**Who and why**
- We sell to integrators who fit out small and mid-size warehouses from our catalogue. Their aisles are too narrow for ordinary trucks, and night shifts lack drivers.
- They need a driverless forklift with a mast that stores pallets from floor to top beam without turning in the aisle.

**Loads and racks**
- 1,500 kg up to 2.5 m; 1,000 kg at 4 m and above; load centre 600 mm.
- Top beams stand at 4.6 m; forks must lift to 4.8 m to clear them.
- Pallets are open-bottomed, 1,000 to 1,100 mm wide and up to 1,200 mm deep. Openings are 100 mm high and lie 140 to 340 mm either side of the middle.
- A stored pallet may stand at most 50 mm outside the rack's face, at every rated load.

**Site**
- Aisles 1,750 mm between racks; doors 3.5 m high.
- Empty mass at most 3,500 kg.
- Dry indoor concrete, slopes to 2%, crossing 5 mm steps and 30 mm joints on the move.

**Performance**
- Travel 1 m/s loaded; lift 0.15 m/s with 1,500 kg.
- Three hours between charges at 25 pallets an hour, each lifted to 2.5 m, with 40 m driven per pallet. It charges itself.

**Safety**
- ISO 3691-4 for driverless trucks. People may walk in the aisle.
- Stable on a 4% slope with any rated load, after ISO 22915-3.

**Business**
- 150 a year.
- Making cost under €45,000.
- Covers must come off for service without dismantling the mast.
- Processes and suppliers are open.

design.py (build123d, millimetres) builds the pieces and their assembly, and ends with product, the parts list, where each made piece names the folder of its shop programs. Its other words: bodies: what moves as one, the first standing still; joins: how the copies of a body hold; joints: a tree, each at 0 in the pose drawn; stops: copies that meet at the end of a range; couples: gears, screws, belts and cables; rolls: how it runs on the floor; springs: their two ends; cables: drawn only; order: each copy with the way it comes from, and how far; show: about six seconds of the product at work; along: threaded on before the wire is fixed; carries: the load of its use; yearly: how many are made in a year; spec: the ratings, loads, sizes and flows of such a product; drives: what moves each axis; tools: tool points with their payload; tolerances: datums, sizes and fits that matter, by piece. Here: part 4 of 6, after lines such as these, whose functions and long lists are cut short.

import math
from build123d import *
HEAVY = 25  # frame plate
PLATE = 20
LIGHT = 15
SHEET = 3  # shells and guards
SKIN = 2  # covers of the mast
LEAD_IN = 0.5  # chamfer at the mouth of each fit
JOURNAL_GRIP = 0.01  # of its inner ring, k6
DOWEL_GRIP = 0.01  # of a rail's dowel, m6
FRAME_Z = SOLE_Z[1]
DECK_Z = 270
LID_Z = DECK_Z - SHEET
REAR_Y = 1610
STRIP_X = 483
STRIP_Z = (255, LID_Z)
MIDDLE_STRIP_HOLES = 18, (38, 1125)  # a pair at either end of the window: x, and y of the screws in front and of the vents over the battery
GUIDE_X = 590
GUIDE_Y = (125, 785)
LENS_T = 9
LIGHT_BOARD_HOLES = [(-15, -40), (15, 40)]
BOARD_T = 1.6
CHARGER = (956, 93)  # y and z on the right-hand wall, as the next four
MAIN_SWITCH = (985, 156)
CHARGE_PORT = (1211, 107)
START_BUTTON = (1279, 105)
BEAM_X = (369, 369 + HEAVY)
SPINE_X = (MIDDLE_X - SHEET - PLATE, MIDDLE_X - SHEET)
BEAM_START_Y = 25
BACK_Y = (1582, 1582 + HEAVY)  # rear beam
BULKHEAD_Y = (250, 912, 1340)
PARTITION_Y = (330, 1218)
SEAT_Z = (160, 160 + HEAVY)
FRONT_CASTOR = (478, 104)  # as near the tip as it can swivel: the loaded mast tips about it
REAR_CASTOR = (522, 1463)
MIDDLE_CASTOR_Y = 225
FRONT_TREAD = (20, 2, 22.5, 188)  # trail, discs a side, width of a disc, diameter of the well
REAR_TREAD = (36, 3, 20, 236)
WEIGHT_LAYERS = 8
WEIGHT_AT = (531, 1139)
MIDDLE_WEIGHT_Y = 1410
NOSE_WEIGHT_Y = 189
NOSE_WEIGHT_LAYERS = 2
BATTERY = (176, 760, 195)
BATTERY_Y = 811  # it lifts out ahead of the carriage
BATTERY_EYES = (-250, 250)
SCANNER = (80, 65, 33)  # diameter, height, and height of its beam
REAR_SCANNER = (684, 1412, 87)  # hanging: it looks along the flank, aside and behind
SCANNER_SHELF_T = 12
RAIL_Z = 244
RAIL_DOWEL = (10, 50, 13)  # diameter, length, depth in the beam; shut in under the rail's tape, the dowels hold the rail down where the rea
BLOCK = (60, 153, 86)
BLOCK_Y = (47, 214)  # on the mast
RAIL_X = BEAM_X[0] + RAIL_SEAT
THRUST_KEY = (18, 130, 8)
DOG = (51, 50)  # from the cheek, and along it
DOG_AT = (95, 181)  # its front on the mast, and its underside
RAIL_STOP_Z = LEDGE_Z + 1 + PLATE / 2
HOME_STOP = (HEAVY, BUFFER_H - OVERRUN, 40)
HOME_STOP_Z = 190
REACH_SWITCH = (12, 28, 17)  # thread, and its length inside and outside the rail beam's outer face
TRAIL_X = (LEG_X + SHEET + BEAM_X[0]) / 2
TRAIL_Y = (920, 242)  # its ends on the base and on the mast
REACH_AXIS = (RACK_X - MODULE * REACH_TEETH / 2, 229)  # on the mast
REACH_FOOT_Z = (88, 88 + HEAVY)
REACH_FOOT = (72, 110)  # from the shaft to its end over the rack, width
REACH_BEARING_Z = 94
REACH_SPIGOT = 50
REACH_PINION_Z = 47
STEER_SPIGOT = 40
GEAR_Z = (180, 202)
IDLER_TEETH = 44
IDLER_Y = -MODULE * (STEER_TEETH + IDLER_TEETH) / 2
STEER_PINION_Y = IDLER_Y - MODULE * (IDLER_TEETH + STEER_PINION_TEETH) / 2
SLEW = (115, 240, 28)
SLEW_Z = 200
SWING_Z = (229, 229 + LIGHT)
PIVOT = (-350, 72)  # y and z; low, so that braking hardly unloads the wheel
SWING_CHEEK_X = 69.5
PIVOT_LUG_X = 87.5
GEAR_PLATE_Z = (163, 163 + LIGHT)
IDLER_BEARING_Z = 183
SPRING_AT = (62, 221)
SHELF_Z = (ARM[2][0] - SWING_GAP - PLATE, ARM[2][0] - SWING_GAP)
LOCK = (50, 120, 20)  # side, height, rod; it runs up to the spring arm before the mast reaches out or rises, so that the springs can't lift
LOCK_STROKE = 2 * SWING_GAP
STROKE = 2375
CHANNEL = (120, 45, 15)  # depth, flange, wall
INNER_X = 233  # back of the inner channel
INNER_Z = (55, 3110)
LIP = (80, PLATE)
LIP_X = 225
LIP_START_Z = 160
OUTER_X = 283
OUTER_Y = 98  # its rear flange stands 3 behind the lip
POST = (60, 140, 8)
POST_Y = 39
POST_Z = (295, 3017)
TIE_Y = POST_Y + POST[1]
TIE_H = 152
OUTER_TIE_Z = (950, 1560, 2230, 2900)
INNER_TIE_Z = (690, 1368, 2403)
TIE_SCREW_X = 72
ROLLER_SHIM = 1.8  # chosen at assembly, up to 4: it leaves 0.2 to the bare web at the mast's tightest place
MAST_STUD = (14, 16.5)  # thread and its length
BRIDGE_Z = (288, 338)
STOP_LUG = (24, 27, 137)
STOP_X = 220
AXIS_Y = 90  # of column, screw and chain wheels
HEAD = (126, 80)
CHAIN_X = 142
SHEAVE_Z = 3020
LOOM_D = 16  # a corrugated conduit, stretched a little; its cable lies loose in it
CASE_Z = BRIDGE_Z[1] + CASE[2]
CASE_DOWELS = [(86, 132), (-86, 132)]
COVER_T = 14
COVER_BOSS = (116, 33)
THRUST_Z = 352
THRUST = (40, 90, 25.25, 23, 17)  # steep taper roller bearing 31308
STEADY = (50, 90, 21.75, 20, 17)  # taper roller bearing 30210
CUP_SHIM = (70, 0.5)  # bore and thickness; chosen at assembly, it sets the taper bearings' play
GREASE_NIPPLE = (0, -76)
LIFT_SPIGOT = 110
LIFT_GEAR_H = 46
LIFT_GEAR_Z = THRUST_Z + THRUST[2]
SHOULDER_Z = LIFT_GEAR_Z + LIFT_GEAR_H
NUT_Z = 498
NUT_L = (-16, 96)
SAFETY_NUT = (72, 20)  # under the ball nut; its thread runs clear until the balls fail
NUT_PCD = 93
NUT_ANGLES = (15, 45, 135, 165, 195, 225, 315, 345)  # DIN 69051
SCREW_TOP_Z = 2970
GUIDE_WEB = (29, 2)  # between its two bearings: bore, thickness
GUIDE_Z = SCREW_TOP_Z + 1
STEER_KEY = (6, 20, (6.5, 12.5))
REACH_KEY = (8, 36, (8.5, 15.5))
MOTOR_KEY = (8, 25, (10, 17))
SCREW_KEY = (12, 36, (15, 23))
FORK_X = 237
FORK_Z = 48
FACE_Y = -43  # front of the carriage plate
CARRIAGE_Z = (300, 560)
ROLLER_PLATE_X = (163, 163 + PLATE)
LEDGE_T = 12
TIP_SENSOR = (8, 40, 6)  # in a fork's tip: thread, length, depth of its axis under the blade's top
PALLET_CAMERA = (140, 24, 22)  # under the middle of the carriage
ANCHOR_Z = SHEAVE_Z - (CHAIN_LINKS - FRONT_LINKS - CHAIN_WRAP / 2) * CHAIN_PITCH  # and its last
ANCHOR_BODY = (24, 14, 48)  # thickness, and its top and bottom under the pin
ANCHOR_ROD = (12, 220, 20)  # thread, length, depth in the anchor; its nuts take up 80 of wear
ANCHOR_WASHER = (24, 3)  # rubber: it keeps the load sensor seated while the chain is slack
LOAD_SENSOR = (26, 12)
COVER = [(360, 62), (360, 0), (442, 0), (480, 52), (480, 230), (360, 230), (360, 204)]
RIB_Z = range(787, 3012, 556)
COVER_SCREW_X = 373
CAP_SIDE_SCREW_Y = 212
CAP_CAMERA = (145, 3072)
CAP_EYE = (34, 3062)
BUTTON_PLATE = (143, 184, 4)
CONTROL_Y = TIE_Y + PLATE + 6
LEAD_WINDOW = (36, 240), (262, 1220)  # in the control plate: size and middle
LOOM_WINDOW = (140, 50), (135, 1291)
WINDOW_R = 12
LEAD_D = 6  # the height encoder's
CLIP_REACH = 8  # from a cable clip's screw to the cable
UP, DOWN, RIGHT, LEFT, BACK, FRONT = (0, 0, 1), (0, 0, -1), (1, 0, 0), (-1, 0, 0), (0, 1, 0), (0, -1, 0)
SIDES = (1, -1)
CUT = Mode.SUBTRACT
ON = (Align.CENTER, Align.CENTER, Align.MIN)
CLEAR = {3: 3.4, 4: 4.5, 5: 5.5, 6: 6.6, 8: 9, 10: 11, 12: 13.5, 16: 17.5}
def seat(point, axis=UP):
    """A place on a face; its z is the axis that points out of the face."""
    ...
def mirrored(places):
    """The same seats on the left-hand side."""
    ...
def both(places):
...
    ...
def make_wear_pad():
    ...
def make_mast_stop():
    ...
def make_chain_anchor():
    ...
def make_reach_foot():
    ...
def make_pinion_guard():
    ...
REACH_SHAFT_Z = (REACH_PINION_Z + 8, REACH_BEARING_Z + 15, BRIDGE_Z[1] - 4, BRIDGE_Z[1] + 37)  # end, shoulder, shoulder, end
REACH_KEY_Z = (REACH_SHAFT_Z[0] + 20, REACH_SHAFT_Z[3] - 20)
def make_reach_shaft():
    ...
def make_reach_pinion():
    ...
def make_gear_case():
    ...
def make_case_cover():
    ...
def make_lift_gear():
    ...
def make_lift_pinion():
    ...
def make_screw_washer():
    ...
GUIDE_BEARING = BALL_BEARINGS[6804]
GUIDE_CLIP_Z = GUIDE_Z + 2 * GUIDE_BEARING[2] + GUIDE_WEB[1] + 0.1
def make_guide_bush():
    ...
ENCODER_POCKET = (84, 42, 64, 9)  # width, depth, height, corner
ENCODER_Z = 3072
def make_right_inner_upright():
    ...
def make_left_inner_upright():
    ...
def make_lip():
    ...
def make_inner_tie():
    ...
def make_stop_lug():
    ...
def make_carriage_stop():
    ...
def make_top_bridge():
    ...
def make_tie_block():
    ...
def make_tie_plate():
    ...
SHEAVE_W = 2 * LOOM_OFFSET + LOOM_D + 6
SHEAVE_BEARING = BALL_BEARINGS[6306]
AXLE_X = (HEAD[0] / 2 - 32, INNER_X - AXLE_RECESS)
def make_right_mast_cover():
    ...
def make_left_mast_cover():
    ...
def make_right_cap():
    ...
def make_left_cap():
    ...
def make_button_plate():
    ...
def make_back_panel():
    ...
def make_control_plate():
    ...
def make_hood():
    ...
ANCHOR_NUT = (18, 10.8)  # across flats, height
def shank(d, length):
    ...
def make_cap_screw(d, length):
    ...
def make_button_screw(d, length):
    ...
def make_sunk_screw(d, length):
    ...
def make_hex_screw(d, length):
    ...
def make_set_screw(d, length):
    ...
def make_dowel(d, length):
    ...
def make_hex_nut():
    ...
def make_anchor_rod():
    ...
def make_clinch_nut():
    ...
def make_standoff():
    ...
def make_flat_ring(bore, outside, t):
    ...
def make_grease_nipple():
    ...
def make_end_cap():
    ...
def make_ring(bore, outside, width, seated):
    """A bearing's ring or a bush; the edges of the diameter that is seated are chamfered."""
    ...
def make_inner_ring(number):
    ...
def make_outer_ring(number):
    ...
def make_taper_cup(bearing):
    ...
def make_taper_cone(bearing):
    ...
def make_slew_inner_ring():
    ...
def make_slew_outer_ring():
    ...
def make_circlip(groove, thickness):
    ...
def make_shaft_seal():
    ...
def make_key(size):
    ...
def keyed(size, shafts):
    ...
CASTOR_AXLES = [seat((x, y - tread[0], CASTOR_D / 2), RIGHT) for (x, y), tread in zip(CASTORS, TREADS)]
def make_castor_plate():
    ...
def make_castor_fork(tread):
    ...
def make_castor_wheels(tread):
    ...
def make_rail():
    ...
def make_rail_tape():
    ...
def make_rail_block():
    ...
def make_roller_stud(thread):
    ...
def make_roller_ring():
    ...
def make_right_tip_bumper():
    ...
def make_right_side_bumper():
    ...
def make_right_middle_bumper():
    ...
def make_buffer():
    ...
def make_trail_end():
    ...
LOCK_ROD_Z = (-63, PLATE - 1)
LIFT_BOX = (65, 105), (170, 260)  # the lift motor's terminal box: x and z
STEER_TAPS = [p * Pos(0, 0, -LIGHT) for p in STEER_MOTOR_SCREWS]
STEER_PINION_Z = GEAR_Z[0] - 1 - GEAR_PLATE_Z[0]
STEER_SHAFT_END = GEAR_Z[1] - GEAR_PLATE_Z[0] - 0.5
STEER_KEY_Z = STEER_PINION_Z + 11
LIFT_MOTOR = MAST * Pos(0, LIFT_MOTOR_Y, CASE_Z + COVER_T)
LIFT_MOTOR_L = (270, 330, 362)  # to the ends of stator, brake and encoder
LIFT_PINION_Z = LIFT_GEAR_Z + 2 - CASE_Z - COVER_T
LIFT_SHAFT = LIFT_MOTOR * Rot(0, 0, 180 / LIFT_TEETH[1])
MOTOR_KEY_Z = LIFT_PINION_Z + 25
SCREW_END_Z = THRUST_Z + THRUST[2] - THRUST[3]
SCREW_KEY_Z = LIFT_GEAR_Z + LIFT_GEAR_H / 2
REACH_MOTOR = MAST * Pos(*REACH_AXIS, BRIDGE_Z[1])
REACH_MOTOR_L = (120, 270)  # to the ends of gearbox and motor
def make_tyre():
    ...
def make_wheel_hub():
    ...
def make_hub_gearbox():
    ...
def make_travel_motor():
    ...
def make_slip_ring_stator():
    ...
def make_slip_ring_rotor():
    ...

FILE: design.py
def make_steering_motor():
    with BuildPart() as motor:  # right-angle gearbox, servo, encoder
        prism(rounded(span(0, 80), span(0, 80), 8), "z", (-80, 0))
        disc(STEER_SPIGOT - 0.04, (0, 8))
        prism(rounded(span(0, 60), span(-40, 60), 8), "x", (40, 140))
        prism(rounded(span(0, 54), span(-40, 54), 14), "x", (140, 165))
        turned([(0, -20.05), (34.1, -20.05), (34.1, -4.95), (26.1, -4.95), (26.1, 8), (0, 8)], CUT)
        drill(STEER_TAPS, 6, 14)
    return motor.part


def make_steering_shaft():
    with BuildPart() as shaft:
        turned([(0, -20), (34, -20), (34, -5), (26, -5), (26, STEER_PINION_Z), (20, STEER_PINION_Z), (20, STEER_SHAFT_END), (0, STEER_SHAFT_END)])
        key_section(*STEER_KEY, STEER_KEY_Z, CUT)
        drill([seat((0, 0, STEER_SHAFT_END))], 8, 19)
    return shaft.part


def make_lock_jack():
    side, h, rod = LOCK
    top = LOCK_ROD_Z[0] + 10 + LOCK_STROKE
    with BuildPart() as case:
        prism(rounded(span(0, side), span(0, side), 4), "z", (-h, 0))
        turned([(0, LOCK_ROD_Z[0]), (28.1, LOCK_ROD_Z[0]), (28.1, top), (rod + 0.1, top), (rod + 0.1, 0), (0, 0)], CUT)
        drill(LOCK_SCREWS, 6, 12, PLATE)
    return case.part


def make_lock_rod():
    (low, top), d = LOCK_ROD_Z, LOCK[2]
    with BuildPart() as rod:
        turned([(0, low), (28, low), (28, low + 10), (d, low + 10), (d, top - 1), (d - 2, top), (0, top)])
    return rod.part


def make_reach_motor():
    with BuildPart() as motor:  # planetary gearbox, servo with brake and encoder
        prism(rounded(span(0, 100), span(0, 100), 8), "z", (0, 10))
        disc(REACH_SPIGOT - 0.04, (-3, 0))
        disc(90, (10, REACH_MOTOR_L[0]))
        prism(rounded(span(0, 80), span(0, 80), 16), "z", REACH_MOTOR_L)
        turned([(0, -3), (42.1, -3), (42.1, 19.95), (52.1, 19.95), (52.1, 44.05), (0, 44.05)], CUT)
        drill([seat((x, y, 10)) for x, y in square((0, 0), 80)], CLEAR[8], 10)
    return motor.part


def make_reach_output():
    low = REACH_SHAFT_Z[2] - BRIDGE_Z[1]
    with BuildPart() as sleeve:
        turned([(25, low + LEAD_IN), (25 + 2 * LEAD_IN, low), (42, low), (42, 20), (52, 20), (52, 44), (0, 44), (0, 38), (25, 38)])
        keyway(REACH_KEY, (low, 38))
    return sleeve.part


def make_lift_motor():
    with BuildPart() as motor:
        prism(rounded(span(0, 130), span(0, 130), 10), "z", (0, 12))
        disc(LIFT_SPIGOT, (-5, 0))
        prism(outline(symmetric([(26, -65), (65, -26), (65, 26), (26, 65)])), "z", (12, LIFT_MOTOR_L[0]))
        block(LIFT_BOX[0], span(0, 52), LIFT_BOX[1])
        turned([(0, 30.05), (48.1, 30.05), (48.1, 9.95), (35.1, 9.95), (35.1, -5), (0, -5)], CUT)
        drill(ring(145, (45, 135, 225, 315), 12), CLEAR[8], 12)
    return motor.part


def make_lift_brake():
    with BuildPart() as brake:
        disc(126, LIFT_MOTOR_L[:2])
    return brake.part


def make_lift_encoder():
    with BuildPart() as encoder:
        disc(70, LIFT_MOTOR_L[1:])
        chamfer(encoder.edges().group_by(Axis.Z)[-1], 4)
    return encoder.part


def make_lift_shaft():
    end, shoulder = LIFT_PINION_Z + 7.5, LIFT_PINION_Z + LIFT_GEAR_H - 4
    with BuildPart() as shaft:
        turned([(0, end), (28, end), (28, shoulder), (35, shoulder), (35, 10), (48, 10), (48, 30), (0, 30)])
        key_section(*MOTOR_KEY, MOTOR_KEY_Z, CUT)
        drill([seat((0, 0, end), DOWN)], 8, 19)
    return shaft.part


def make_ball_screw():
    end, clip, journal = SCREW_END_Z + 0.5, GUIDE_CLIP_Z, GUIDE_BEARING[0] + JOURNAL_GRIP
    with BuildPart() as screw:
        turned([(0, end), (39, end), (40, end + 0.5), (40, SHOULDER_Z), (50, SHOULDER_Z), (50, SCREW_TOP_Z), (23, SCREW_TOP_Z), (23, GUIDE_Z), (journal, GUIDE_Z),
                (journal, clip), (19, clip), (19, clip + 1.3), (journal, clip + 1.3), (journal, clip + 4), (19, clip + 4.5), (0, clip + 4.5)])
        key_section(*SCREW_KEY, SCREW_KEY_Z, CUT)
        drill([seat((0, 0, end), DOWN)], 12, 28)
    return screw.part


def make_ball_nut():
    with BuildPart() as nut:
        turned([(50, NUT_L[0]), (110, NUT_L[0]), (110, 0), (74.96, 0), (74.96, NUT_L[1]), (50, NUT_L[1])])
        drill(ring(NUT_PCD, NUT_ANGLES), CLEAR[10], -NUT_L[0])
        drill([NUT_NIPPLE], 6, 8)
    return nut.part


# ==== Bought: electrics

# Round units for a panel's hole: thread, bezel, height of the bezel, length behind it
UPPER_EYE = (30, 38, 2, 19)
EYE = (18, 25, 2, 21)
PALLET_EYE = (12, 16, 2, 26)
CAP_LENS = (16, 21, 1.5, 30)
PORT = (36, 50, 8, 30)
START = (16, 19, 2, 28)
PUSH = (22, 30, 9, 44)
LEGEND = (56, 76, 6)
NUT_H = 5
SWITCH_SPINDLE = [(0, -14), (12, -14), (12, -20), (20, -20), (20, -24), (0, -24)]
SOCKET_PITCH = 20
HEIGHT_ENCODER = MAST * seat((0, AXIS_Y - HEAD[1] / 2 + ENCODER_POCKET[1], ENCODER_Z), FRONT)
ENCODER_TAPS = [seat((s * 22, 0, 0), DOWN) for s in SIDES]
CHARGER_TAPS = [seat((s * 86, 0, 0), DOWN) for s in SIDES]
TERMINALS = [(s * 70, BATTERY_Y + BATTERY[1] / 2 - 60, FRAME_Z + BATTERY[2] + 15) for s in SIDES]


def make_panel_unit(size, recess=8):
    d, bezel, rise, length = size
    with BuildPart() as unit:
        turned([(0, -length), (d - 2, -length), (d - 2, -min(length - 1, 20)), (d, -min(length - 1, 20)), (d, 0), (bezel, 0), (bezel, rise - 0.8), (bezel - 1.6, rise), (0.8 * d, rise), (0.6 * d, rise - recess), (0, rise - recess)])
    return unit.part


def make_panel_nut(d):
    with BuildPart() as nut:
        with BuildSketch():
            RegularPolygon(d / 2 + 3, 6, major_radius=False)
            Circle(d / 2, mode=CUT)
        extrude(amount=-NUT_H)
    return nut.part


def make_button_head(d, z):
    with BuildPart() as head:
        disc(d, z)
        fillet(head.edges().group_by(Axis.Z)[-1], 4)
        turned([(0, PUSH[2] - 8), (0.6 * PUSH[0], PUSH[2] - 8), (0.8 * PUSH[0], PUSH[2]), (0.8 * PUSH[0], z[0] + 1), (0, z[0] + 1)])
    return head.part


def make_stop_legend():
    with BuildPart() as legend:
        prism(rounded(span(0, LEGEND[0]), span(0, LEGEND[1]), 20), "z", (0, LEGEND[2]))
        chamfer(legend.edges().group_by(Axis.Z)[-1], 2)
        disc(22.3, (0, LEGEND[2]), mode=CUT)
    return legend.part


def make_main_switch():
    with BuildPart() as housing:
        prism(rounded(span(0, 68), span(0, 54), 4), "z", (0, 2))
        block(span(0, 60), span(0, 46), (-42, 0))
        prism(outline(symmetric([(30, -SHEET - 0.1), (30.8, -SHEET - 0.1), (30, -12)])), "y", span(0, 14))  # barbs
        prism(rounded(span(0, 52), span(0, 40), 4), "z", (-14, 2), CUT)
        turned(SWITCH_SPINDLE, CUT)
    return housing.part


def make_switch_handle():
    with BuildPart() as handle:
        disc(30, (-14, -10))
        turned(SWITCH_SPINDLE)
        prism(rounded(span(0, 36), span(0, 10), 4), "z", (-10, 1))
    return handle.part


def make_charging_block():
    with BuildPart() as body:
        prism(rounded(span(0, 190), span(0, 64), 8), "z", (0, 8))
        chamfer(body.edges().group_by(Axis.Z)[-1], 1.5)
        prism(rounded(span(0, 148), span(0, 34), 6), "z", (-18, 0))
        prism(rounded(span(0, 134), span(0, 40), 4), "z", (5, 8), CUT)
        drill(CHARGER_TAPS, 5, 7)
        drill([seat((x, y, 5)) for x, y in square((0, 0), 80, 20)], 6, 23)
    return body.part


def make_charging_contact():
    with BuildPart() as contact:
        prism(rounded(span(0, 126), span(0, 15), 3), "z", (5, 9))
        for s in SIDES:  # studs, riveted behind the block
            disc(6, (-18, 5), (s * 40, 0))
            disc(11, (-20, -18), (s * 40, 0))
    return contact.part


def make_limit_switch():
    with BuildPart() as switch:
        block(span(0, 18), span(0, 18), (0, 9))
        disc(12, (-12, 0))
    return switch.part


def make_reach_switch():
    d, inside, outside = REACH_SWITCH
    with BuildPart() as switch:
        disc(d, (-inside, outside))
    return switch.part


def make_tip_sensor():
    d, length, _ = TIP_SENSOR
    with BuildPart() as sensor:
        turned([*shank(d, length), (d, 0), (0, 0)])
    return sensor.part


def make_pallet_camera():
    w, d, h = PALLET_CAMERA
    with BuildPart() as camera:  # it looks along the forks, through two lenses and a projector
        prism(rounded(span(0, w), (-h, 0), 3), "y", span(0, d))
        drill([seat((x, -d / 2, -h / 2), FRONT) for x in (-40, 0, 40)], 12, 1.5)
        countersink(CAMERA_SCREWS, 5, h)
    return camera.part


def make_loom_socket():
    with BuildPart() as part:
        turned([(0, -10), (12, -10), (12, 0), (20, 0), (20, 12), (18, 14), (0, 14)])
    return part.part


def make_grommet(size):
    edge = lambda grow: rounded(span(0, size[0] + 2 * grow), span(0, size[1] + 2 * grow), WINDOW_R + grow)
    with BuildPart() as grommet:
        prism(edge(4), "z", (0, 2))
        prism(edge(0), "z", (TIE_BACK_Y - CONTROL_Y, 0))
        prism(edge(-2), "z", (TIE_BACK_Y - CONTROL_Y, 2), CUT)
    return grommet.part


def make_cable_clip(d):
    with BuildPart() as clip:
        with BuildSketch() as section:
            add(rounded((-6, CLIP_REACH + d / 2), (0, 2)))
            with Locations((CLIP_REACH + d / 2, d / 2 + 1.5)):
                Circle(d / 2 + 1.2)
                Circle(d / 2, mode=CUT)
        prism(section.sketch, "y", span(0, 12))
        drill([seat((0, 0, 2))], CLEAR[5], 2)
    return clip.part


def make_floor_light():
    with BuildPart() as light:
        prism(outline([(-6, 0), (6, 0), (6, 3, 1), (-6, 3, 1)]), "y", span(0, 170))
    return light.part


def make_height_encoder():
    with BuildPart() as encoder:  # drum, foot and the wire's nozzle
        with Locations((0, 0, 28)):
            Cylinder(27, 70, rotation=(0, 90, 0))
        fillet(encoder.edges().filter_by(GeomType.CIRCLE), 4)
        block(span(0, 60), span(0, 36), (0, 24))
        block(span(0, 14), (-30, 0), (44, 70))
        drill(ENCODER_TAPS, 5, 14)
    return encoder.part


def make_battery():
    w, length, h = BATTERY
    with BuildPart() as pack:
        prism(rounded(span(0, w), span(BATTERY_Y, length), 6), "z", (FRAME_Z, FRAME_Z + h))
        prism(rounded(span(0, 130), span(BATTERY_Y, length + 48), 6), "z", (FRAME_Z, FRAME_Z + 4))
        for x, y, z in TERMINALS:
            block(span(x - math.copysign(5, x), 34), (y - 40, y), (FRAME_Z + h, z + 8))
        drill(BATTERY_SCREWS, CLEAR[8], 4)
        for y in BATTERY_EYES:  # lifting eyes, folded flat
            top, y = FRAME_Z + h, BATTERY_Y + y
            prism(rounded(span(0, 60), (y, y + 56), 16), "z", (top, top + 8))
            prism(rounded(span(0, 44), (y + 8, y + 48), 8), "z", (top, top + 8), CUT)
            block(span(0, 26), (y - 6, y + 14), (top, top + 12))
    return pack.part


def ears(size):
    prism(rounded(span(0, size[0] + 32), span(0, 24), 5), "z", (0, 4))
    drill(unit_screws(size), CLEAR[5], 4)


def sockets(size, side):
    """A unit's sockets on one side, from its -x or -y end; the top has two rows."""
    w, d, h = size
    row = lambda length: [(k - ((length - 6) // SOCKET_PITCH - 1) / 2) * SOCKET_PITCH for k in range((length - 6) // SOCKET_PITCH)]
    if side == UP:
        return [seat((x, y, h)) for y in span(0, SOCKET_PITCH) for x in row(w)]
    return [seat((u, side[1] * d / 2, h - 14) if side[1] else (side[0] * w / 2, u, h - 14), side) for u in row(w if side[1] else d)]


def make_unit(size, sides=(FRONT, BACK, LEFT, RIGHT), heavy=()):
    """A boxed unit. The ports in heavy, each as its side and number, are glands with a stud terminal behind."""
    w, d, h = size
    places = [p for side in sides for k, p in enumerate(sockets(size, side)) if (side, k) not in heavy]
    with BuildPart() as unit:
        prism(rounded(span(0, w), span(0, d), 3), "z", (0, h))
        with Locations(*places):  # each socket has a tongue that keys its plug
            Box(15, 15, 6, mode=CUT)
            with Locations((0, 0, -1.5)):
                Box(9, 3, 3)
        for side, k in heavy:
            with Locations(sockets(size, side)[k]):
                Cylinder(9, 6, mode=CUT)
                with Locations((0, 0, -1.5)):
                    Cylinder(7, 3)
        ears(size)
    return unit.part


def make_resistor():
    w, d, h = RESISTOR[0]
    with BuildPart() as resistor:
        Box(w, d, h, align=ON)
        with Locations((0, 0, h)):
            with GridLocations(0, 8, 1, 5):
                Box(w - 30, 4, 12, mode=CUT)
        ears(RESISTOR[0])
    return resistor.part


def make_scanner():
    d, h, beam = SCANNER
    with BuildPart() as scanner:  # foot, window and cap
        turned([(0, 0), (d, 0), (d, beam - 11), (62, beam - 11), (72, beam + 12), (76, beam + 12), (76, h - 3), (70, h), (0, h)])
        drill(SCANNER_TAPS, 6, 12)
    return scanner.part


def make_floor_camera():
    with BuildPart() as camera:
        add(make_unit(FLOOR_CAMERA[0], [UP]))
        turned([(0, 0), (40, 0), (40, -14), (30, -14), (24, -10), (0, -10)])
    return camera.part


# ==== Assembly

FLIP, ABOUT, OVER = Rot(0, 180, 0), Rot(0, 0, 180), Rot(180, 0, 0)


def pair(x, y=0, z=0, turn=Rot(0, 0, 0)):
    return [Pos(x, y, z), Pos(-x, y, z) * turn]


def on_mast(places):
    return within([MAST], places)


def lifted(places, *heights):
    return [p * Pos(0, 0, h) for p in places for h in heights]


def placed(piece, places):
    return [place * piece for place in places]


def grommets(window):
    x, z = window[1]
    return on_mast(both([seat((x, CONTROL_Y, z), BACK)]))


IDLERS = within(DRIVES, [Pos(0, IDLER_Y, 0)])
PIVOTS = [d * Pos(0, *PIVOT) * t * seat((PIVOT_END_X, 0, 0), RIGHT) for d, t in zip(DRIVES, TURNS)]
WHEELS = within(STEERED, [AXLE])
STEER_WASHERS = lifted(STEER_MOTORS, GEAR_Z[1] - GEAR_PLATE_Z[0])
REACH_SHAFT = MAST * Pos(*REACH_AXIS, 0)
REACH_WASHER = REACH_SHAFT * Pos(0, 0, REACH_SHAFT_Z[0] - 0.5) * OVER
MOTOR_WASHER = LIFT_SHAFT * Pos(0, 0, LIFT_PINION_Z + 7) * OVER
SCREW_WASHER = SCREW_AXIS * Pos(0, 0, SCREW_END_Z) * OVER
THRUST_SEAT = SCREW_AXIS * Pos(0, 0, THRUST_Z)
STEADY_SEAT = SCREW_AXIS * Pos(0, 0, SHOULDER_Z + STEADY[2]) * OVER
SHEAVE_BEARINGS = lifted(SHEAVES, SHEAVE_W / 2 - 2 - SHEAVE_BEARING[2], 2 - SHEAVE_W / 2)
AXLES = on_mast(both([seat((AXLE_X[0], AXIS_Y, SHEAVE_Z), RIGHT)]))
CHAINS = on_mast([seat((s * CHAIN_X, AXIS_Y, SHEAVE_Z), RIGHT) for s in SIDES])
ANCHORS = on_mast([Pos(*at, 0) for at in ANCHOR_AT])
ANCHOR_FOOT_Z = ANCHOR_Z - ANCHOR_BODY[2]
LOAD_SENSOR_Z = BRIDGE_Z[0] - LOAD_SENSOR[1]
# One nut locks the rod in its anchor, one presses the rubber washer in by 0.3, and two, locked together, bear on the load sensor
ANCHOR_NUT_Z = (ANCHOR_FOOT_Z - ANCHOR_NUT[1], BRIDGE_Z[1] + ANCHOR_WASHER[1] - 0.3, LOAD_SENSOR_Z - ANCHOR_NUT[1], LOAD_SENSOR_Z - 2 * ANCHOR_NUT[1])
GUIDE_BEARINGS = lifted([SCREW_AXIS], GUIDE_Z, GUIDE_Z + GUIDE_BEARING[2] + GUIDE_WEB[1])
SLIP_RINGS = [DRIVES[0], DRIVES[1] * Rot(0, 0, -90)]  # both take their fixed leads on the outer side
FORKS = on_mast(pair(FORK_X, FACE_Y, FORK_Z))
TIP_SENSORS = lifted(within(FORKS, [FORK_TIP]), -2)
CAP_STAYS = on_mast([*[p for y in (SHEET + 4, COVER[4][1] - SHEET - 4) for p in pair(COVER_SCREW_X + 8, y, POST_Z[1])],
                     *within(pair(COVER[4][0] - SHEET - 4, CAP_SIDE_SCREW_Y, POST_Z[1]), [Rot(0, 0, 90)])])
CASTOR_AT = [Pos(x, y, 0) for x, y in CASTORS]
NIPPLES = [SCREW_AXIS * Pos(*GREASE_NIPPLE, CASE_Z + COVER_T), SCREW_AXIS * Pos(0, 0, NUT_Z) * NUT_NIPPLE]
BOARD_BACKS = lifted(LIGHTS, -LENS_T - BOARD_T)
CAP_LENSES = on_mast(both([seat((COVER[3][0], *CAP_CAMERA), RIGHT)]))
CAP_EYES = on_mast(both([seat((COVER[0][0], *CAP_EYE), LEFT)]))
STOP_BUTTONS = lifted(STOPS, LEGEND[2])
LEAD_CLIPS = on_mast([*OUTER_LEAD_CLIPS, PLATE_CLIP, *INNER_LEAD_CLIPS])
THRUST_KEYS = on_mast([p for y, s in zip(BLOCK_Y, SIDES) for p in pair(OUTER_X + HEAVY + THRUST_KEY[0] / 2, y, RAIL_Z + s * (BLOCK[2] + THRUST_KEY[2]) / 2)])
BUTTON_PLACES = within(BUTTON_SEATS, BUTTON_SCREWS)
BUTTON_NUTS = [*lifted(MAST_STOPS, -BUTTON_PLATE[2]), *lifted(STOPS[2:], -SHEET), *lifted(RESETS, -BUTTON_PLATE[2])]

CAP, BUTTON, SUNK, HEX, SET = "ISO4762", "ISO7380", "ISO10642", "ISO4017", "ISO4026"
SCREW_MAKERS = {CAP: make_cap_screw, BUTTON: make_button_screw, SUNK: make_sunk_screw, HEX: make_hex_screw, SET: make_set_screw}
# Screws of M8 and over are of class 10.9, those of the rails 12.9. All but the covers' go in with threadlocker, as do the rollers' studs.
SCREWS = {  # standard, thread, length, seats
    "Castor screw": (SUNK, 10, 35, [p for at in CASTORS for p in castor_screws(at)]),
    "Counterweight screw": (CAP, 16, 220, both(WEIGHT_SCREWS) + MIDDLE_WEIGHT_SCREWS),  # tightened to 20 N m only: the lead would yield to more
    "Nose weight screw": (CAP, 12, 70, NOSE_WEIGHT_SCREWS),
    "Tail weight screw": (SUNK, 12, 50, both(TAIL_WEIGHT_SCREWS)),
    "Battery screw": (CAP, 8, 20, BATTERY_SCREWS),
    "Base unit screw": (CAP, 5, 12, BASE_UNIT_SCREWS + FLOOR_UNIT_SCREWS),
    "Front scanner screw": (SUNK, 6, 35, FRONT_SCANNER_SCREWS),
    "Rear scanner screw": (CAP, 6, 20, REAR_SCANNER_SCREWS),
    "Tail scanner screw": (SUNK, 6, 35, TAIL_SCANNER_SCREWS),
    "Energy chain screw": (SUNK, 4, 12, within(TRAIL_ENDS, TRAIL_SCREWS)),
    "Rack screw": (SUNK, 6, 35, within([RACK_AT], RACK_SCREWS)),
    "Rail screw": (CAP, 12, 40, both(RAIL_SCREWS)),
    "Rail stop screw": (CAP, 10, 45, both(RAIL_STOP_SCREWS)),
    "Slot panel screw": (BUTTON, 5, 12, both(PANEL_SCREWS)),
    "Liner screw": (BUTTON, 5, 10, LINER_SCREWS),
    "Strip screw": (SUNK, 8, 25, both(STRIP_SCREWS + GUIDE_BAR_SCREWS) + MIDDLE_STRIP_SCREWS + STRIP_POST_SCREWS),
    "Guide screw": (CAP, 8, 70, within(GUIDES, GUIDE_SCREWS)),
    "Guide foot screw": (BUTTON, 5, 10, both(TAB_SCREWS)),
    "Shell screw": (BUTTON, 5, 12, [*both(SIDE_SCREWS), NOSE_SCREW, *REAR_SCREWS, *both([TAIL_SCREW])]),
    "Tip screw": (BUTTON, 5, 35, mirrored([TIP_SCREW])),
    "Charger screw": (BUTTON, 5, 8, CHARGER_SCREWS),
    "Light screw": (BUTTON, 3, 8, within(BOARD_BACKS, [seat((x, y, 0), DOWN) for x, y in LIGHT_BOARD_HOLES])),
    "Slew inner screw": (SUNK, 8, 35, within(DRIVES, SLEW_INNER_SCREWS)),
    "Slew outer screw": (CAP, 8, 35, within(STEERED, SLEW_OUTER_SCREWS)),
    "Bracket screw": (CAP, 10, 35, within(STEERED, BRACKET_SCREWS)),
    "Slip ring screw": (SUNK, 4, 25, within(DRIVES, SLIP_RING_SCREWS)),
    "Idler screw": (SUNK, 12, 25, within(DRIVES, [IDLER_SCREW])),
    "Gearbox screw": (CAP, 8, 40, within(STEERED, GEARBOX_SCREWS)),
    "Gear plate screw": (CAP, 8, 30, within(DRIVES, GEAR_PLATE_SCREWS)),
    "Steering motor screw": (SUNK, 6, 25, within(STEER_MOTORS, STEER_MOTOR_SCREWS)),
    "Spring screw": (CAP, 12, 180, within(DRIVES, SPRING_SCREWS)),  # tightened to 40 N m only: its class's full torque would crush the sleeve
    "Lock screw": (SUNK, 6, 30, within(LOCKS, LOCK_SCREWS)),
    "Pinion screw": (SUNK, 8, 20, lifted([*STEER_WASHERS, REACH_WASHER, MOTOR_WASHER], 6)),
    "Block screw": (CAP, 10, 50, on_mast(both(BLOCK_SCREWS))),
    "Roller bracket screw": (CAP, 12, 20, on_mast(both(BRACKET_BOLTS))),
    "Wear pad screw": (CAP, 8, 30, within(on_mast(both(WEAR_PADS)), WEAR_PAD_SCREWS)),
    "Reach foot screw": (CAP, 10, 40, on_mast(REACH_FOOT_SCREWS)),
    "Guard screw": (BUTTON, 5, 12, within([REACH_SHAFT], GUARD_SCREWS)),
    "Reach motor screw": (CAP, 8, 25, on_mast(REACH_MOTOR_SCREWS)),
    "Case screw": (CAP, 10, 120, within([SCREW_AXIS], CASE_SCREWS)),
    "Lift motor screw": (CAP, 8, 25, within([SCREW_AXIS], LIFT_MOTOR_SCREWS)),

    "End screw": (SUNK, 12, 35, lifted([SCREW_WASHER], 10)),
    "Nut screw": (CAP, 10, 35, within([SCREW_AXIS], NUT_SCREWS)),
    "Column screw": (CAP, 8, 30, within([SCREW_AXIS], COLUMN_SCREWS)),
    "Axle screw": (SET, 8, 16, on_mast(AXLE_SET_SCREWS)),
    "Encoder screw": (CAP, 5, 50, on_mast([seat((s * 22, AXIS_Y + HEAD[1] / 2, ENCODER_Z), BACK) for s in SIDES])),
    "Tie screw": (BUTTON, 6, 16, within(on_mast(TIE_PLATES), TIE_SCREWS)),
    "Clip screw": (BUTTON, 5, 8, lifted(on_mast(LOOM_CLIPS) + LEAD_CLIPS, 2)),
    "Shoe screw": (SUNK, 8, 20, on_mast(both(SHOE_SCREWS))),
    "Mast stop screw": (SUNK, 10, 35, on_mast(both(MAST_STOP_SCREWS))),
    "Fork screw": (HEX, 16, 50, on_mast(both([FORK_SCREW]))),
    "Camera screw": (SUNK, 5, 35, within([MAST * CAMERA_AT], CAMERA_SCREWS)),
    "Control plate screw": (CAP, 6, 20, on_mast(CONTROL_SCREWS)),
    "Mast unit screw": (CAP, 5, 10, on_mast(MAST_UNIT_SCREWS)),
    "Board screw": (BUTTON, 3, 6, lifted(on_mast(BOARD_SEATS), BOARD_T)),
    "Hood screw": (BUTTON, 6, 12, on_mast(HOOD_SCREWS + BACK_SCREWS)),
    "Cover screw": (BUTTON, 4, 10, on_mast(both(COVER_SCREWS))),
    "Cap screw": (BUTTON, 4, 10, on_mast(both(CAP_SCREWS))),
    "Button plate screw": (BUTTON, 4, 10, BUTTON_PLACES),
}


def fitted(name):
    standard, d, length, places = SCREWS[name]
    return placed(SCREW_MAKERS[standard](d, length), places)


if __name__ == "__main__":
    assembly = Compound(children=[
        Pos(0, 0, 0) * make_base_plate(),  # Base plate-1
        Pos(BEAM_X[0], 0, 0) * make_right_rail_beam(),  # Right rail beam-1
        Pos(-BEAM_X[0], 0, 0) * make_left_rail_beam(),  # Left rail beam-1
        *placed(make_spine(), pair(sum(SPINE_X) / 2)),  # Spine
        Pos(0, BACK_Y[0], 0) * make_rear_beam(),  # Rear beam-1
        *placed(make_bulkhead(), [p for y in BULKHEAD_Y for p in pair(BEAM_X[1], y + HEAVY / 2, turn=ABOUT)]),  # Bulkhead
        *placed(make_partition(), [Pos(0, y + PLATE / 2, 0) for y in PARTITION_Y]),  # Partition
        pair(*FRONT_CASTOR, SEAT_Z[0])[0] * make_right_front_seat(),  # Right front seat-1
        pair(*FRONT_CASTOR, SEAT_Z[0])[1] * make_left_front_seat(),  # Left front seat-1
        pair(*REAR_CASTOR, SEAT_Z[0])[0] * make_right_rear_seat(),  # Right rear seat-1
        pair(*REAR_CASTOR, SEAT_Z[0])[1] * make_left_rear_seat(),  # Left rear seat-1
        Pos(0, MIDDLE_CASTOR_Y, SEAT_Z[0]) * make_middle_seat(),  # Middle seat-1
        Pos(0, BEAM_START_Y, FRAME_Z) * make_nose_post(),  # Nose post-1
        Pos(0, MIDDLE_STRIP_HOLES[1][0], 0) * make_strip_post(),  # Strip post-1
        *placed(make_pivot_lug(), within(DRIVES, pair(PIVOT_LUG_X, *PIVOT))),  # Pivot lug
        *placed(make_spring_shelf(), within(DRIVES, [Pos(0, SPRING_AT[1], SHELF_Z[0])])),  # Spring shelf
        *placed(make_counterweight(), lifted(pair(*WEIGHT_AT, FRAME_Z, ABOUT), *range(0, WEIGHT_LAYERS * HEAVY, HEAVY))),  # Counterweight
        *placed(make_middle_counterweight(), lifted([Pos(0, MIDDLE_WEIGHT_Y, FRAME_Z)], *range(0, WEIGHT_LAYERS * HEAVY, HEAVY))),  # Middle counterweight
        *placed(make_weight_washer(), lifted(both(WEIGHT_SCREWS) + MIDDLE_WEIGHT_SCREWS, -SHEET)),  # Weight washer
        *placed(make_nose_weight(), lifted([Pos(0, NOSE_WEIGHT_Y, SEAT_Z[1])], *range(0, NOSE_WEIGHT_LAYERS * HEAVY, HEAVY))),  # Nose weight
        Pos(0, BACK_Y[0], 0) * make_right_tail_weight(),  # Right tail weight-1
        Pos(0, BACK_Y[0], 0) * make_left_tail_weight(),  # Left tail weight-1
        Pos(-BEAM_X[0], 0, 0) * make_side_weight(),  # Side weight-1
        *placed(make_scanner_shelf(), pair(*REAR_SCANNER[:2], REAR_SCANNER[2] + SCANNER_SHELF_T / 2, FLIP)),  # Scanner shelf
        *placed(make_home_stop(), pair(OUTER_X + HEAVY / 2, BACK_Y[0] - HOME_STOP[1] / 2, HOME_STOP_Z)),  # Home stop
        *placed(make_wall_stop(), both(WALL_STOPS)),  # Wall stop
        Pos(GUIDE_X, 0, STRIP_Z[0]) * make_right_guide_bar(),  # Right guide bar-1
        Pos(-GUIDE_X, 0, STRIP_Z[0]) * make_left_guide_bar(),  # Left guide bar-1
        *placed(make_deck_strip(), pair(STRIP_X, 0, STRIP_Z[0])),  # Deck strip
        Pos(0, 0, STRIP_Z[0]) * make_middle_strip(),  # Middle strip-1
        *placed(make_rail(), pair(RAIL_X, 0, RAIL_Z, FLIP)),  # Rail
        *placed(make_dowel(RAIL_DOWEL[0] + DOWEL_GRIP, RAIL_DOWEL[1]), lifted(both(RAIL_DOWELS), -RAIL_DOWEL[2])),  # Rail dowel
        *placed(make_rail_tape(), pair(RAIL_X, 0, RAIL_Z, FLIP)),  # Rail tape
        *placed(make_rail_stop(), pair(BEAM_X[0], 0, RAIL_STOP_Z, FLIP)),  # Rail stop
        RACK_AT * make_rack(),  # Rack-1
        *placed(make_buffer(), both(BUFFERS)),  # Buffer
        *placed(make_reach_switch(), REACH_SWITCHES),  # Reach switch
        *placed(make_panel_nut(REACH_SWITCH[0]), within(REACH_SWITCHES, [OVER])),  # Reach switch nut
        *placed(make_trail_end(), TRAIL_ENDS),  # Energy chain end
        *placed(make_castor_plate(), CASTOR_AT[:3]),  # Castor plate
        *placed(make_castor_fork(FRONT_TREAD), CASTOR_AT[:3]),  # Castor fork
        *placed(make_castor_wheels(FRONT_TREAD), CASTOR_AXLES[:3]),  # Castor wheels
        *placed(make_castor_plate(), CASTOR_AT[3:]),  # Rear castor plate
        *placed(make_castor_fork(REAR_TREAD), CASTOR_AT[3:]),  # Rear castor fork
        *placed(make_castor_wheels(REAR_TREAD), CASTOR_AXLES[3:]),  # Rear castor wheels

        Pos(0, 0, 0) * make_right_wall(),  # Right wall-1
        Pos(0, 0, 0) * make_left_wall(),  # Left wall-1
        *placed(make_lid(), pair(0, 0, LID_Z + SHEET / 2, FLIP)),  # Lid
        *placed(make_front_bevel(), bevel_places(2)),  # Front bevel
        *placed(make_rear_bevel(), bevel_places(4)),  # Rear bevel
        mirrored([TIP_SCREW])[0] * make_tip_boss(),  # Tip boss-1
        Pos(0, 0, 0) * make_right_slot_panel(),  # Right slot panel-1
        Pos(0, 0, 0) * make_left_slot_panel(),  # Left slot panel-1
        *placed(make_outward_liner(), LINERS_OUTWARD),  # Outward liner
        *placed(make_inward_liner(), LINERS_INWARD),  # Inward liner
        Pos(0, 0, 0) * make_middle_shell(),  # Middle shell-1
        Pos(0, 0, 0) * make_middle_nose(),  # Middle nose-1
        Pos(0, REAR_Y, 0) * make_rear_cover(),  # Rear cover-1
        *placed(make_pallet_guide(), [GUIDES[0], *GUIDES[2:]]),  # Pallet guide
        GUIDES[1] * make_ported_guide(),  # Ported guide-1
        *placed(make_guide_foot(), [p for y in GUIDE_Y for p in pair(GUIDE_X, y, DECK_Z + SHEET / 2, FLIP)]),  # Guide foot
        Pos(0, 0, 0) * make_right_tip_bumper(),  # Right tip bumper-1
        Pos(0, 0, 0) * other_hand(make_right_tip_bumper()),  # Left tip bumper-1
        Pos(0, 0, 0) * make_right_side_bumper(),  # Right side bumper-1
        Pos(0, 0, 0) * other_hand(make_right_side_bumper()),  # Left side bumper-1
        Pos(0, 0, 0) * make_right_middle_bumper(),  # Right middle bumper-1
        Pos(0, 0, 0) * other_hand(make_right_middle_bumper()),  # Left middle bumper-1
        *placed(make_long_lens(), both(LONG_LIGHTS)),  # Long lens
        *placed(make_short_lens(), both(SHORT_LIGHTS)),  # Short lens
        *placed(make_light_board(), BOARD_BACKS),  # Light board
        *placed(make_floor_light(), FLOOR_LIGHTS),  # Floor light
        *placed(make_panel_unit(UPPER_EYE), UPPER_EYE_SEATS),  # Tip scanner
        *placed(make_panel_nut(UPPER_EYE[0]), lifted(UPPER_EYE_SEATS, -SHEET)),  # Tip scanner nut
        *placed(make_panel_unit(EYE), [*LOWER_EYE_SEATS, *CAP_EYES, *on_mast(SIDE_SENSORS)]),  # Light sensor
        *placed(make_panel_nut(EYE[0]), [*lifted([*LOWER_EYE_SEATS, *CAP_EYES], -SHEET), *lifted(on_mast(SIDE_SENSORS), -LEDGE_T - SKIN)]),  # Light sensor nut
        on_side(CHARGER) * make_charging_block(),  # Charging block-1
        *placed(make_charging_contact(), [on_side(CHARGER) * Pos(0, s * 10, 0) for s in SIDES]),  # Charging contact
        on_side(MAIN_SWITCH) * make_main_switch(),  # Main switch-1
        on_side(MAIN_SWITCH) * Rot(0, 0, 45) * make_switch_handle(),  # Main switch handle-1
        on_side(CHARGE_PORT) * make_panel_unit(PORT, 14),  # Charging socket-1
        on_side(CHARGE_PORT) * Pos(0, 0, -SHEET) * make_panel_nut(PORT[0]),  # Charging socket nut-1
        on_side(START_BUTTON) * make_panel_unit(START, 1),  # Start button-1
        on_side(START_BUTTON) * Pos(0, 0, -SHEET) * make_panel_nut(START[0]),  # Start button nut-1
        *placed(make_stop_legend(), STOPS),  # Stop legend
        *placed(make_panel_unit(PUSH), STOP_BUTTONS),  # Stop button
        *placed(make_button_head(40, (17, 36)), STOP_BUTTONS),  # Stop button head
        *placed(make_panel_unit(PUSH), RESETS),  # Reset button
        *placed(make_button_head(28, (10, 18)), RESETS),  # Reset button head
        *placed(make_panel_nut(PUSH[0]), BUTTON_NUTS),  # Button nut
        Pos(0, 0, 0) * make_battery(),  # Battery-1
        *placed(make_unit(WHEEL_DRIVER[0]), WHEEL_DRIVER[1]),  # Wheel driver
        *placed(make_scanner(), SCANNERS),  # Safety scanner
        REAR_BOX[1][0] * make_unit(REAR_BOX[0], heavy=[*[(LEFT, k) for k in (0, 1, 4, 5, 6)], *[(FRONT, k) for k in range(3)], (RIGHT, 0), (RIGHT, 1)]),  # Contactor box-1
        REAR_BOX[1][1] * make_unit(REAR_BOX[0]),  # Converter-1
        *placed(make_unit(LEG_MODULE[0], [UP]), LEG_MODULE[1]),  # Leg module
        *placed(make_floor_camera(), FLOOR_CAMERA[1]),  # Floor camera

        *placed(make_swing_plate(), DRIVES),  # Swing plate
        *placed(make_spring_arm(), DRIVES),  # Spring arm
        *placed(make_swing_cheek(), within(DRIVES, pair(SWING_CHEEK_X))),  # Swing cheek
        *placed(make_ring(20, 23, LIGHT, 23), within(DRIVES, [seat((s * SWING_CHEEK_X - LIGHT / 2, *PIVOT), RIGHT) for s in SIDES])),  # Pivot bush
        *placed(make_pivot_pin(), PIVOTS),  # Pivot pin
        *placed(make_circlip(19, 1.2), lifted(PIVOTS, -2 * PIVOT_END_X - 1.55)),  # Pivot circlip
        *placed(make_wheel_spring(), within(DRIVES, [Pos(*at, SPRING_Z) for at in SPRINGS])),  # Wheel spring
        *placed(make_spring_cup(), within(DRIVES, [Pos(*at, SPRING_Z) for at in SPRINGS])),  # Spring cup
        *placed(make_spring_sleeve(), within(DRIVES, [Pos(*at, SPRING_Z) for at in SPRINGS])),  # Spring sleeve
        *placed(make_lock_jack(), LOCKS),  # Lock jack
        *placed(make_lock_rod(), LOCKS),  # Lock rod
        *placed(make_gear_plate(), within(DRIVES, [Pos(0, STEER_PINION_Y, GEAR_PLATE_Z[0])])),  # Gear plate
        *placed(make_steering_motor(), STEER_MOTORS),  # Steering motor
        *placed(make_steering_shaft(), STEER_MOTORS),  # Steering shaft
        *placed(make_key(STEER_KEY), keyed(STEER_KEY, lifted(STEER_MOTORS, STEER_KEY_Z))),  # Steering key
        *placed(make_steering_pinion(), lifted(STEER_MOTORS, STEER_PINION_Z)),  # Steering pinion
        *placed(make_shaft_washer(), [*STEER_WASHERS, REACH_WASHER, MOTOR_WASHER]),  # Shaft washer
        *placed(make_idler_stud(), within(IDLERS, [Pos(0, 0, SWING_Z[0]) * OVER])),  # Idler stud
        *placed(make_inner_ring(6304), lifted(IDLERS, IDLER_BEARING_Z)),  # Idler inner ring
        *placed(make_outer_ring(6304), lifted(IDLERS, IDLER_BEARING_Z)),  # Idler outer ring
        *placed(make_circlip(19, 1.2), lifted(IDLERS, IDLER_BEARING_Z - 1.2)),  # Idler circlip
        *placed(make_idler(), within(IDLERS, [Pos(0, 0, GEAR_Z[0]) * Rot(0, 0, 180 / IDLER_TEETH)])),  # Idler
        *placed(make_bearing_shim(), lifted(DRIVES, SLEW_Z + SLEW[2])),  # Bearing shim
        *placed(make_slip_ring_stator(), SLIP_RINGS),  # Slip ring stator
        *placed(make_slip_ring_rotor(), STEERED),  # Slip ring rotor
        *placed(make_slew_inner_ring(), lifted(DRIVES, SLEW_Z)),  # Slew inner ring
        *placed(make_slew_outer_ring(), lifted(STEERED, SLEW_Z)),  # Slew outer ring
        *placed(make_steering_gear(), STEERED),  # Steering gear
        *placed(make_wheel_bracket(), WHEELS),  # Wheel bracket
        *placed(make_bracket_foot(), STEERED),  # Bracket foot
        *placed(make_dowel(6, 24), lifted(within(STEERED, BRACKET_DOWELS), -12)),  # Bracket dowel
        *placed(make_tyre_guard(), WHEELS),  # Tyre guard
        *placed(make_hub_gearbox(), WHEELS),  # Hub gearbox
        *placed(make_travel_motor(), WHEELS),  # Travel motor
        *placed(make_wheel_hub(), WHEELS),  # Wheel hub
        *placed(make_tyre(), WHEELS),  # Tyre

        MAST * pair(OUTER_X + HEAVY / 2)[0] * make_right_cheek(),  # Right cheek-1
        MAST * pair(OUTER_X + HEAVY / 2)[1] * make_left_cheek(),  # Left cheek-1
        MAST * Pos(TRAIL_X, TRAIL_Y[1], 0) * make_cable_arm(),  # Cable arm-1
        *placed(make_stop_dog(), on_mast(pair(OUTER_X + HEAVY, DOG_AT[0] + DOG[1] / 2, DOG_AT[1], ABOUT))),  # Stop dog
        MAST * make_bridge(),  # Bridge-1
        MAST * Pos(OUTER_X, OUTER_Y, 0) * make_right_outer_upright(),  # Right outer upright-1
        MAST * Pos(-OUTER_X, OUTER_Y, 0) * make_left_outer_upright(),  # Left outer upright-1
        *placed(make_post(), on_mast(pair(OUTER_X + POST[0] / 2, POST_Y + POST[1] / 2, turn=ABOUT))),  # Post
        *placed(make_outer_tie(), lifted([MAST * Pos(0, TIE_Y, 0)], *OUTER_TIE_Z[:-1])),  # Outer tie
        MAST * Pos(0, TIE_Y, OUTER_TIE_Z[-1]) * make_top_tie(),  # Top tie-1
        *placed(make_chain_anchor(), lifted(ANCHORS, ANCHOR_Z)),  # Chain anchor
        *placed(make_anchor_rod(), lifted(ANCHORS, ANCHOR_FOOT_Z + ANCHOR_ROD[2])),  # Anchor rod
        *placed(make_hex_nut(), lifted(ANCHORS, *ANCHOR_NUT_Z)),  # Anchor nut
        *placed(make_flat_ring(ANCHOR_ROD[0] + 0.5, *ANCHOR_WASHER), lifted(ANCHORS, BRIDGE_Z[1])),  # Anchor washer
        *placed(make_flat_ring(ANCHOR_ROD[0] + 0.2, *LOAD_SENSOR), lifted(ANCHORS, LOAD_SENSOR_Z)),  # Load sensor
        *placed(make_cover_rib(), on_mast([p for z in RIB_Z for p in pair(0, 0, z, FLIP)])),  # Cover rib
        *placed(make_cap_stay(), CAP_STAYS),  # Cap stay
        *placed(make_thrust_key(), THRUST_KEYS),  # Thrust key
        *placed(make_block_shim(), on_mast([p for y in BLOCK_Y for p in pair(RAIL_X - BLOCK[0] - BLOCK_SHIM / 2, y, RAIL_Z)])),  # Block shim
        *placed(make_rail_block(), on_mast([p for y in BLOCK_Y for p in pair(RAIL_X, y, RAIL_Z, FLIP)])),  # Rail block
        *placed(make_roller_bracket(), on_mast(pair(OUTER_X - LIGHT / 2))),  # Roller bracket
        *placed(make_wear_pad(), on_mast(both(WEAR_PADS))),  # Wear pad
        *placed(make_flat_ring(MAST_STUD[0] + 1, 60, ROLLER_SHIM), lifted(MAST_ROLLERS, -ROLLER_SHIM)),  # Mast roller shim
        *placed(make_roller_stud(MAST_STUD), MAST_ROLLERS),  # Mast roller stud
        *placed(make_roller_ring(), MAST_ROLLERS),  # Mast roller ring
        *placed(make_mast_stop(), on_mast(pair(STOP_X, TIE_Y, MAST_STOP_BOTTOM))),  # Mast stop
        MAST * MAST_SWITCH * make_limit_switch(),  # Limit switch-1
        REACH_SHAFT * Pos(0, 0, REACH_FOOT_Z[0]) * make_reach_foot(),  # Reach foot-1
        *placed(make_pinion_guard(), [REACH_SHAFT * Pos(0, s * (REACH_FOOT[1] + SHEET) / 2, 0) for s in SIDES]),  # Pinion guard
        REACH_SHAFT * Pos(0, 0, REACH_BEARING_Z) * make_inner_ring(6205),  # Reach inner ring-1
        REACH_SHAFT * Pos(0, 0, REACH_BEARING_Z) * make_outer_ring(6205),  # Reach outer ring-1
        REACH_SHAFT * make_reach_shaft(),  # Reach shaft-1
        *placed(make_key(REACH_KEY), keyed(REACH_KEY, lifted([REACH_SHAFT], *REACH_KEY_Z))),  # Reach key
        REACH_SHAFT * Pos(0, 0, REACH_PINION_Z) * make_reach_pinion(),  # Reach pinion-1
        REACH_MOTOR * make_reach_motor(),  # Reach motor-1
        REACH_MOTOR * make_reach_output(),  # Reach output-1
        SCREW_AXIS * Pos(0, 0, BRIDGE_Z[1]) * make_gear_case(),  # Gear case-1
        SCREW_AXIS * Pos(0, 0, CASE_Z) * make_case_cover(),  # Case cover-1
        *placed(make_dowel(8, 24), [SCREW_AXIS * Pos(x, y, CASE_Z - 12) for x, y in CASE_DOWELS]),  # Case dowel
        SCREW_AXIS * Pos(0, 0, BRIDGE_Z[1]) * make_end_cap(),  # End cap-1
        *placed(make_grease_nipple(), NIPPLES),  # Grease nipple
        STEADY_SEAT * OVER * make_flat_ring(CUP_SHIM[0], STEADY[1] - 0.2, CUP_SHIM[1]),  # Cup shim-1
        THRUST_SEAT * make_taper_cup(THRUST),  # Thrust cup-1
        THRUST_SEAT * make_taper_cone(THRUST),  # Thrust cone-1
        STEADY_SEAT * make_taper_cup(STEADY),  # Steady cup-1
        STEADY_SEAT * make_taper_cone(STEADY),  # Steady cone-1
        SCREW_AXIS * Pos(0, 0, CASE_Z + COVER_BOSS[1] - 8) * make_shaft_seal(),  # Shaft seal-1
        SCREW_AXIS * make_ball_screw(),  # Ball screw-1
        SCREW_AXIS * Pos(0, 0, NUT_Z) * make_ball_nut(),  # Ball nut-1
        SCREW_AXIS * Pos(0, 0, NUT_Z + NUT_L[0] - SAFETY_NUT[1]) * make_flat_ring(50.6, *SAFETY_NUT),  # Safety nut-1
        keyed(SCREW_KEY, [SCREW_AXIS * Pos(0, 0, SCREW_KEY_Z)])[0] * make_key(SCREW_KEY),  # Screw key-1
        SCREW_AXIS * Pos(0, 0, LIFT_GEAR_Z) * make_lift_gear(),  # Lift gear-1
        SCREW_WASHER * make_screw_washer(),  # Screw washer-1
        SCREW_AXIS * Pos(0, 0, GUIDE_Z) * make_guide_bush(),  # Guide bush-1
        *placed(make_inner_ring(6804), GUIDE_BEARINGS),  # Guide inner ring
        *placed(make_outer_ring(6804), GUIDE_BEARINGS),  # Guide outer ring

        SCREW_AXIS * Pos(0, 0, GUIDE_CLIP_Z + 0.05) * make_circlip(19, 1.2),  # Screw circlip-1
        LIFT_MOTOR * make_lift_motor(),  # Lift motor-1
        LIFT_MOTOR * make_lift_brake(),  # Lift brake-1
        LIFT_MOTOR * make_lift_encoder(),  # Lift encoder-1
        LIFT_SHAFT * make_lift_shaft(),  # Lift shaft-1
        keyed(MOTOR_KEY, [LIFT_SHAFT * Pos(0, 0, MOTOR_KEY_Z)])[0] * make_key(MOTOR_KEY),  # Motor key-1
        LIFT_SHAFT * Pos(0, 0, LIFT_PINION_Z) * make_lift_pinion(),  # Lift pinion-1
        MAST * Pos(0, TIE_BACK_Y, 0) * make_control_plate(),  # Control plate-1
        *placed(make_grommet(LEAD_WINDOW[0]), grommets(LEAD_WINDOW)),  # Lead grommet
        *placed(make_grommet(LOOM_WINDOW[0]), grommets(LOOM_WINDOW)),  # Loom grommet
        *placed(make_cable_clip(LOOM_D), on_mast(LOOM_CLIPS)),  # Loom clip
        *placed(make_cable_clip(LEAD_D), LEAD_CLIPS),  # Lead clip
        *placed(make_unit(LIFT_DRIVER[0], heavy=[(FRONT, k) for k in range(5)]), on_mast(LIFT_DRIVER[1])),  # Lift driver
        *placed(make_unit(REACH_DRIVER[0]), on_mast(REACH_DRIVER[1])),  # Reach driver
        *placed(make_unit(SAFETY_CONTROLLER[0]), on_mast(SAFETY_CONTROLLER[1])),  # Safety controller
        *placed(make_unit(COMPUTER[0]), on_mast(COMPUTER[1])),  # Computer
        *placed(make_resistor(), on_mast(RESISTOR[1])),  # Brake resistor
        *placed(make_standoff(), on_mast(BOARD_SEATS)),  # Standoff
        MAST * POWER_BOARD_AT * make_power_board(),  # Power board-1
        MAST * Pos(0, TIE_BACK_Y, 0) * make_hood(),  # Hood-1
        MAST * Pos(0, TIE_BACK_Y, 0) * make_back_panel(),  # Back panel-1
        MAST * make_right_mast_cover(),  # Right mast cover-1
        MAST * make_left_mast_cover(),  # Left mast cover-1
        MAST * make_right_cap(),  # Right cap-1
        MAST * make_left_cap(),  # Left cap-1
        *placed(make_panel_unit(CAP_LENS, 4), CAP_LENSES),  # Cap camera
        *placed(make_panel_nut(CAP_LENS[0]), lifted(CAP_LENSES, -SHEET)),  # Cap camera nut
        *placed(make_button_plate(), BUTTON_SEATS),  # Button plate
        *placed(make_clinch_nut(), within(BUTTON_PLACES, [Pos(0, 0, -BUTTON_PLATE[2] - SKIN) * OVER])),  # Clinch nut

        MAST * Pos(INNER_X, CHANNEL[0] / 2, 0) * make_right_inner_upright(),  # Right inner upright-1
        MAST * Pos(-INNER_X, CHANNEL[0] / 2, 0) * make_left_inner_upright(),  # Left inner upright-1
        *placed(make_lip(), on_mast(pair(LIP_X, CHANNEL[0] + LIP[1] / 2, LIP_START_Z))),  # Lip
        *placed(make_inner_tie(), lifted([MAST * Pos(0, CHANNEL[0] + PLATE / 2, -TIE_H / 2)], *INNER_TIE_Z)),  # Inner tie
        *placed(make_stop_lug(), on_mast(pair(STOP_X, CHANNEL[0] + LIP[1] + STOP_LUG[1] / 2, BRIDGE_Z[1]))),  # Stop lug
        *placed(make_carriage_stop(), on_mast(pair((INNER_X - CHANNEL[2] + ROLLER_PLATE_X[0]) / 2, CHANNEL[0] / 2, CARRIAGE_Z[1] - LEDGE_T + STROKE))),  # Carriage stop
        MAST * Pos(0, 0, INNER_Z[1]) * make_top_bridge(),  # Top bridge-1
        *placed(make_tie_block(), within(on_mast(TIE_PLATES), pair(TIE_SCREW_X))),  # Tie block
        *placed(make_tie_plate(), on_mast(TIE_PLATES)),  # Tie plate
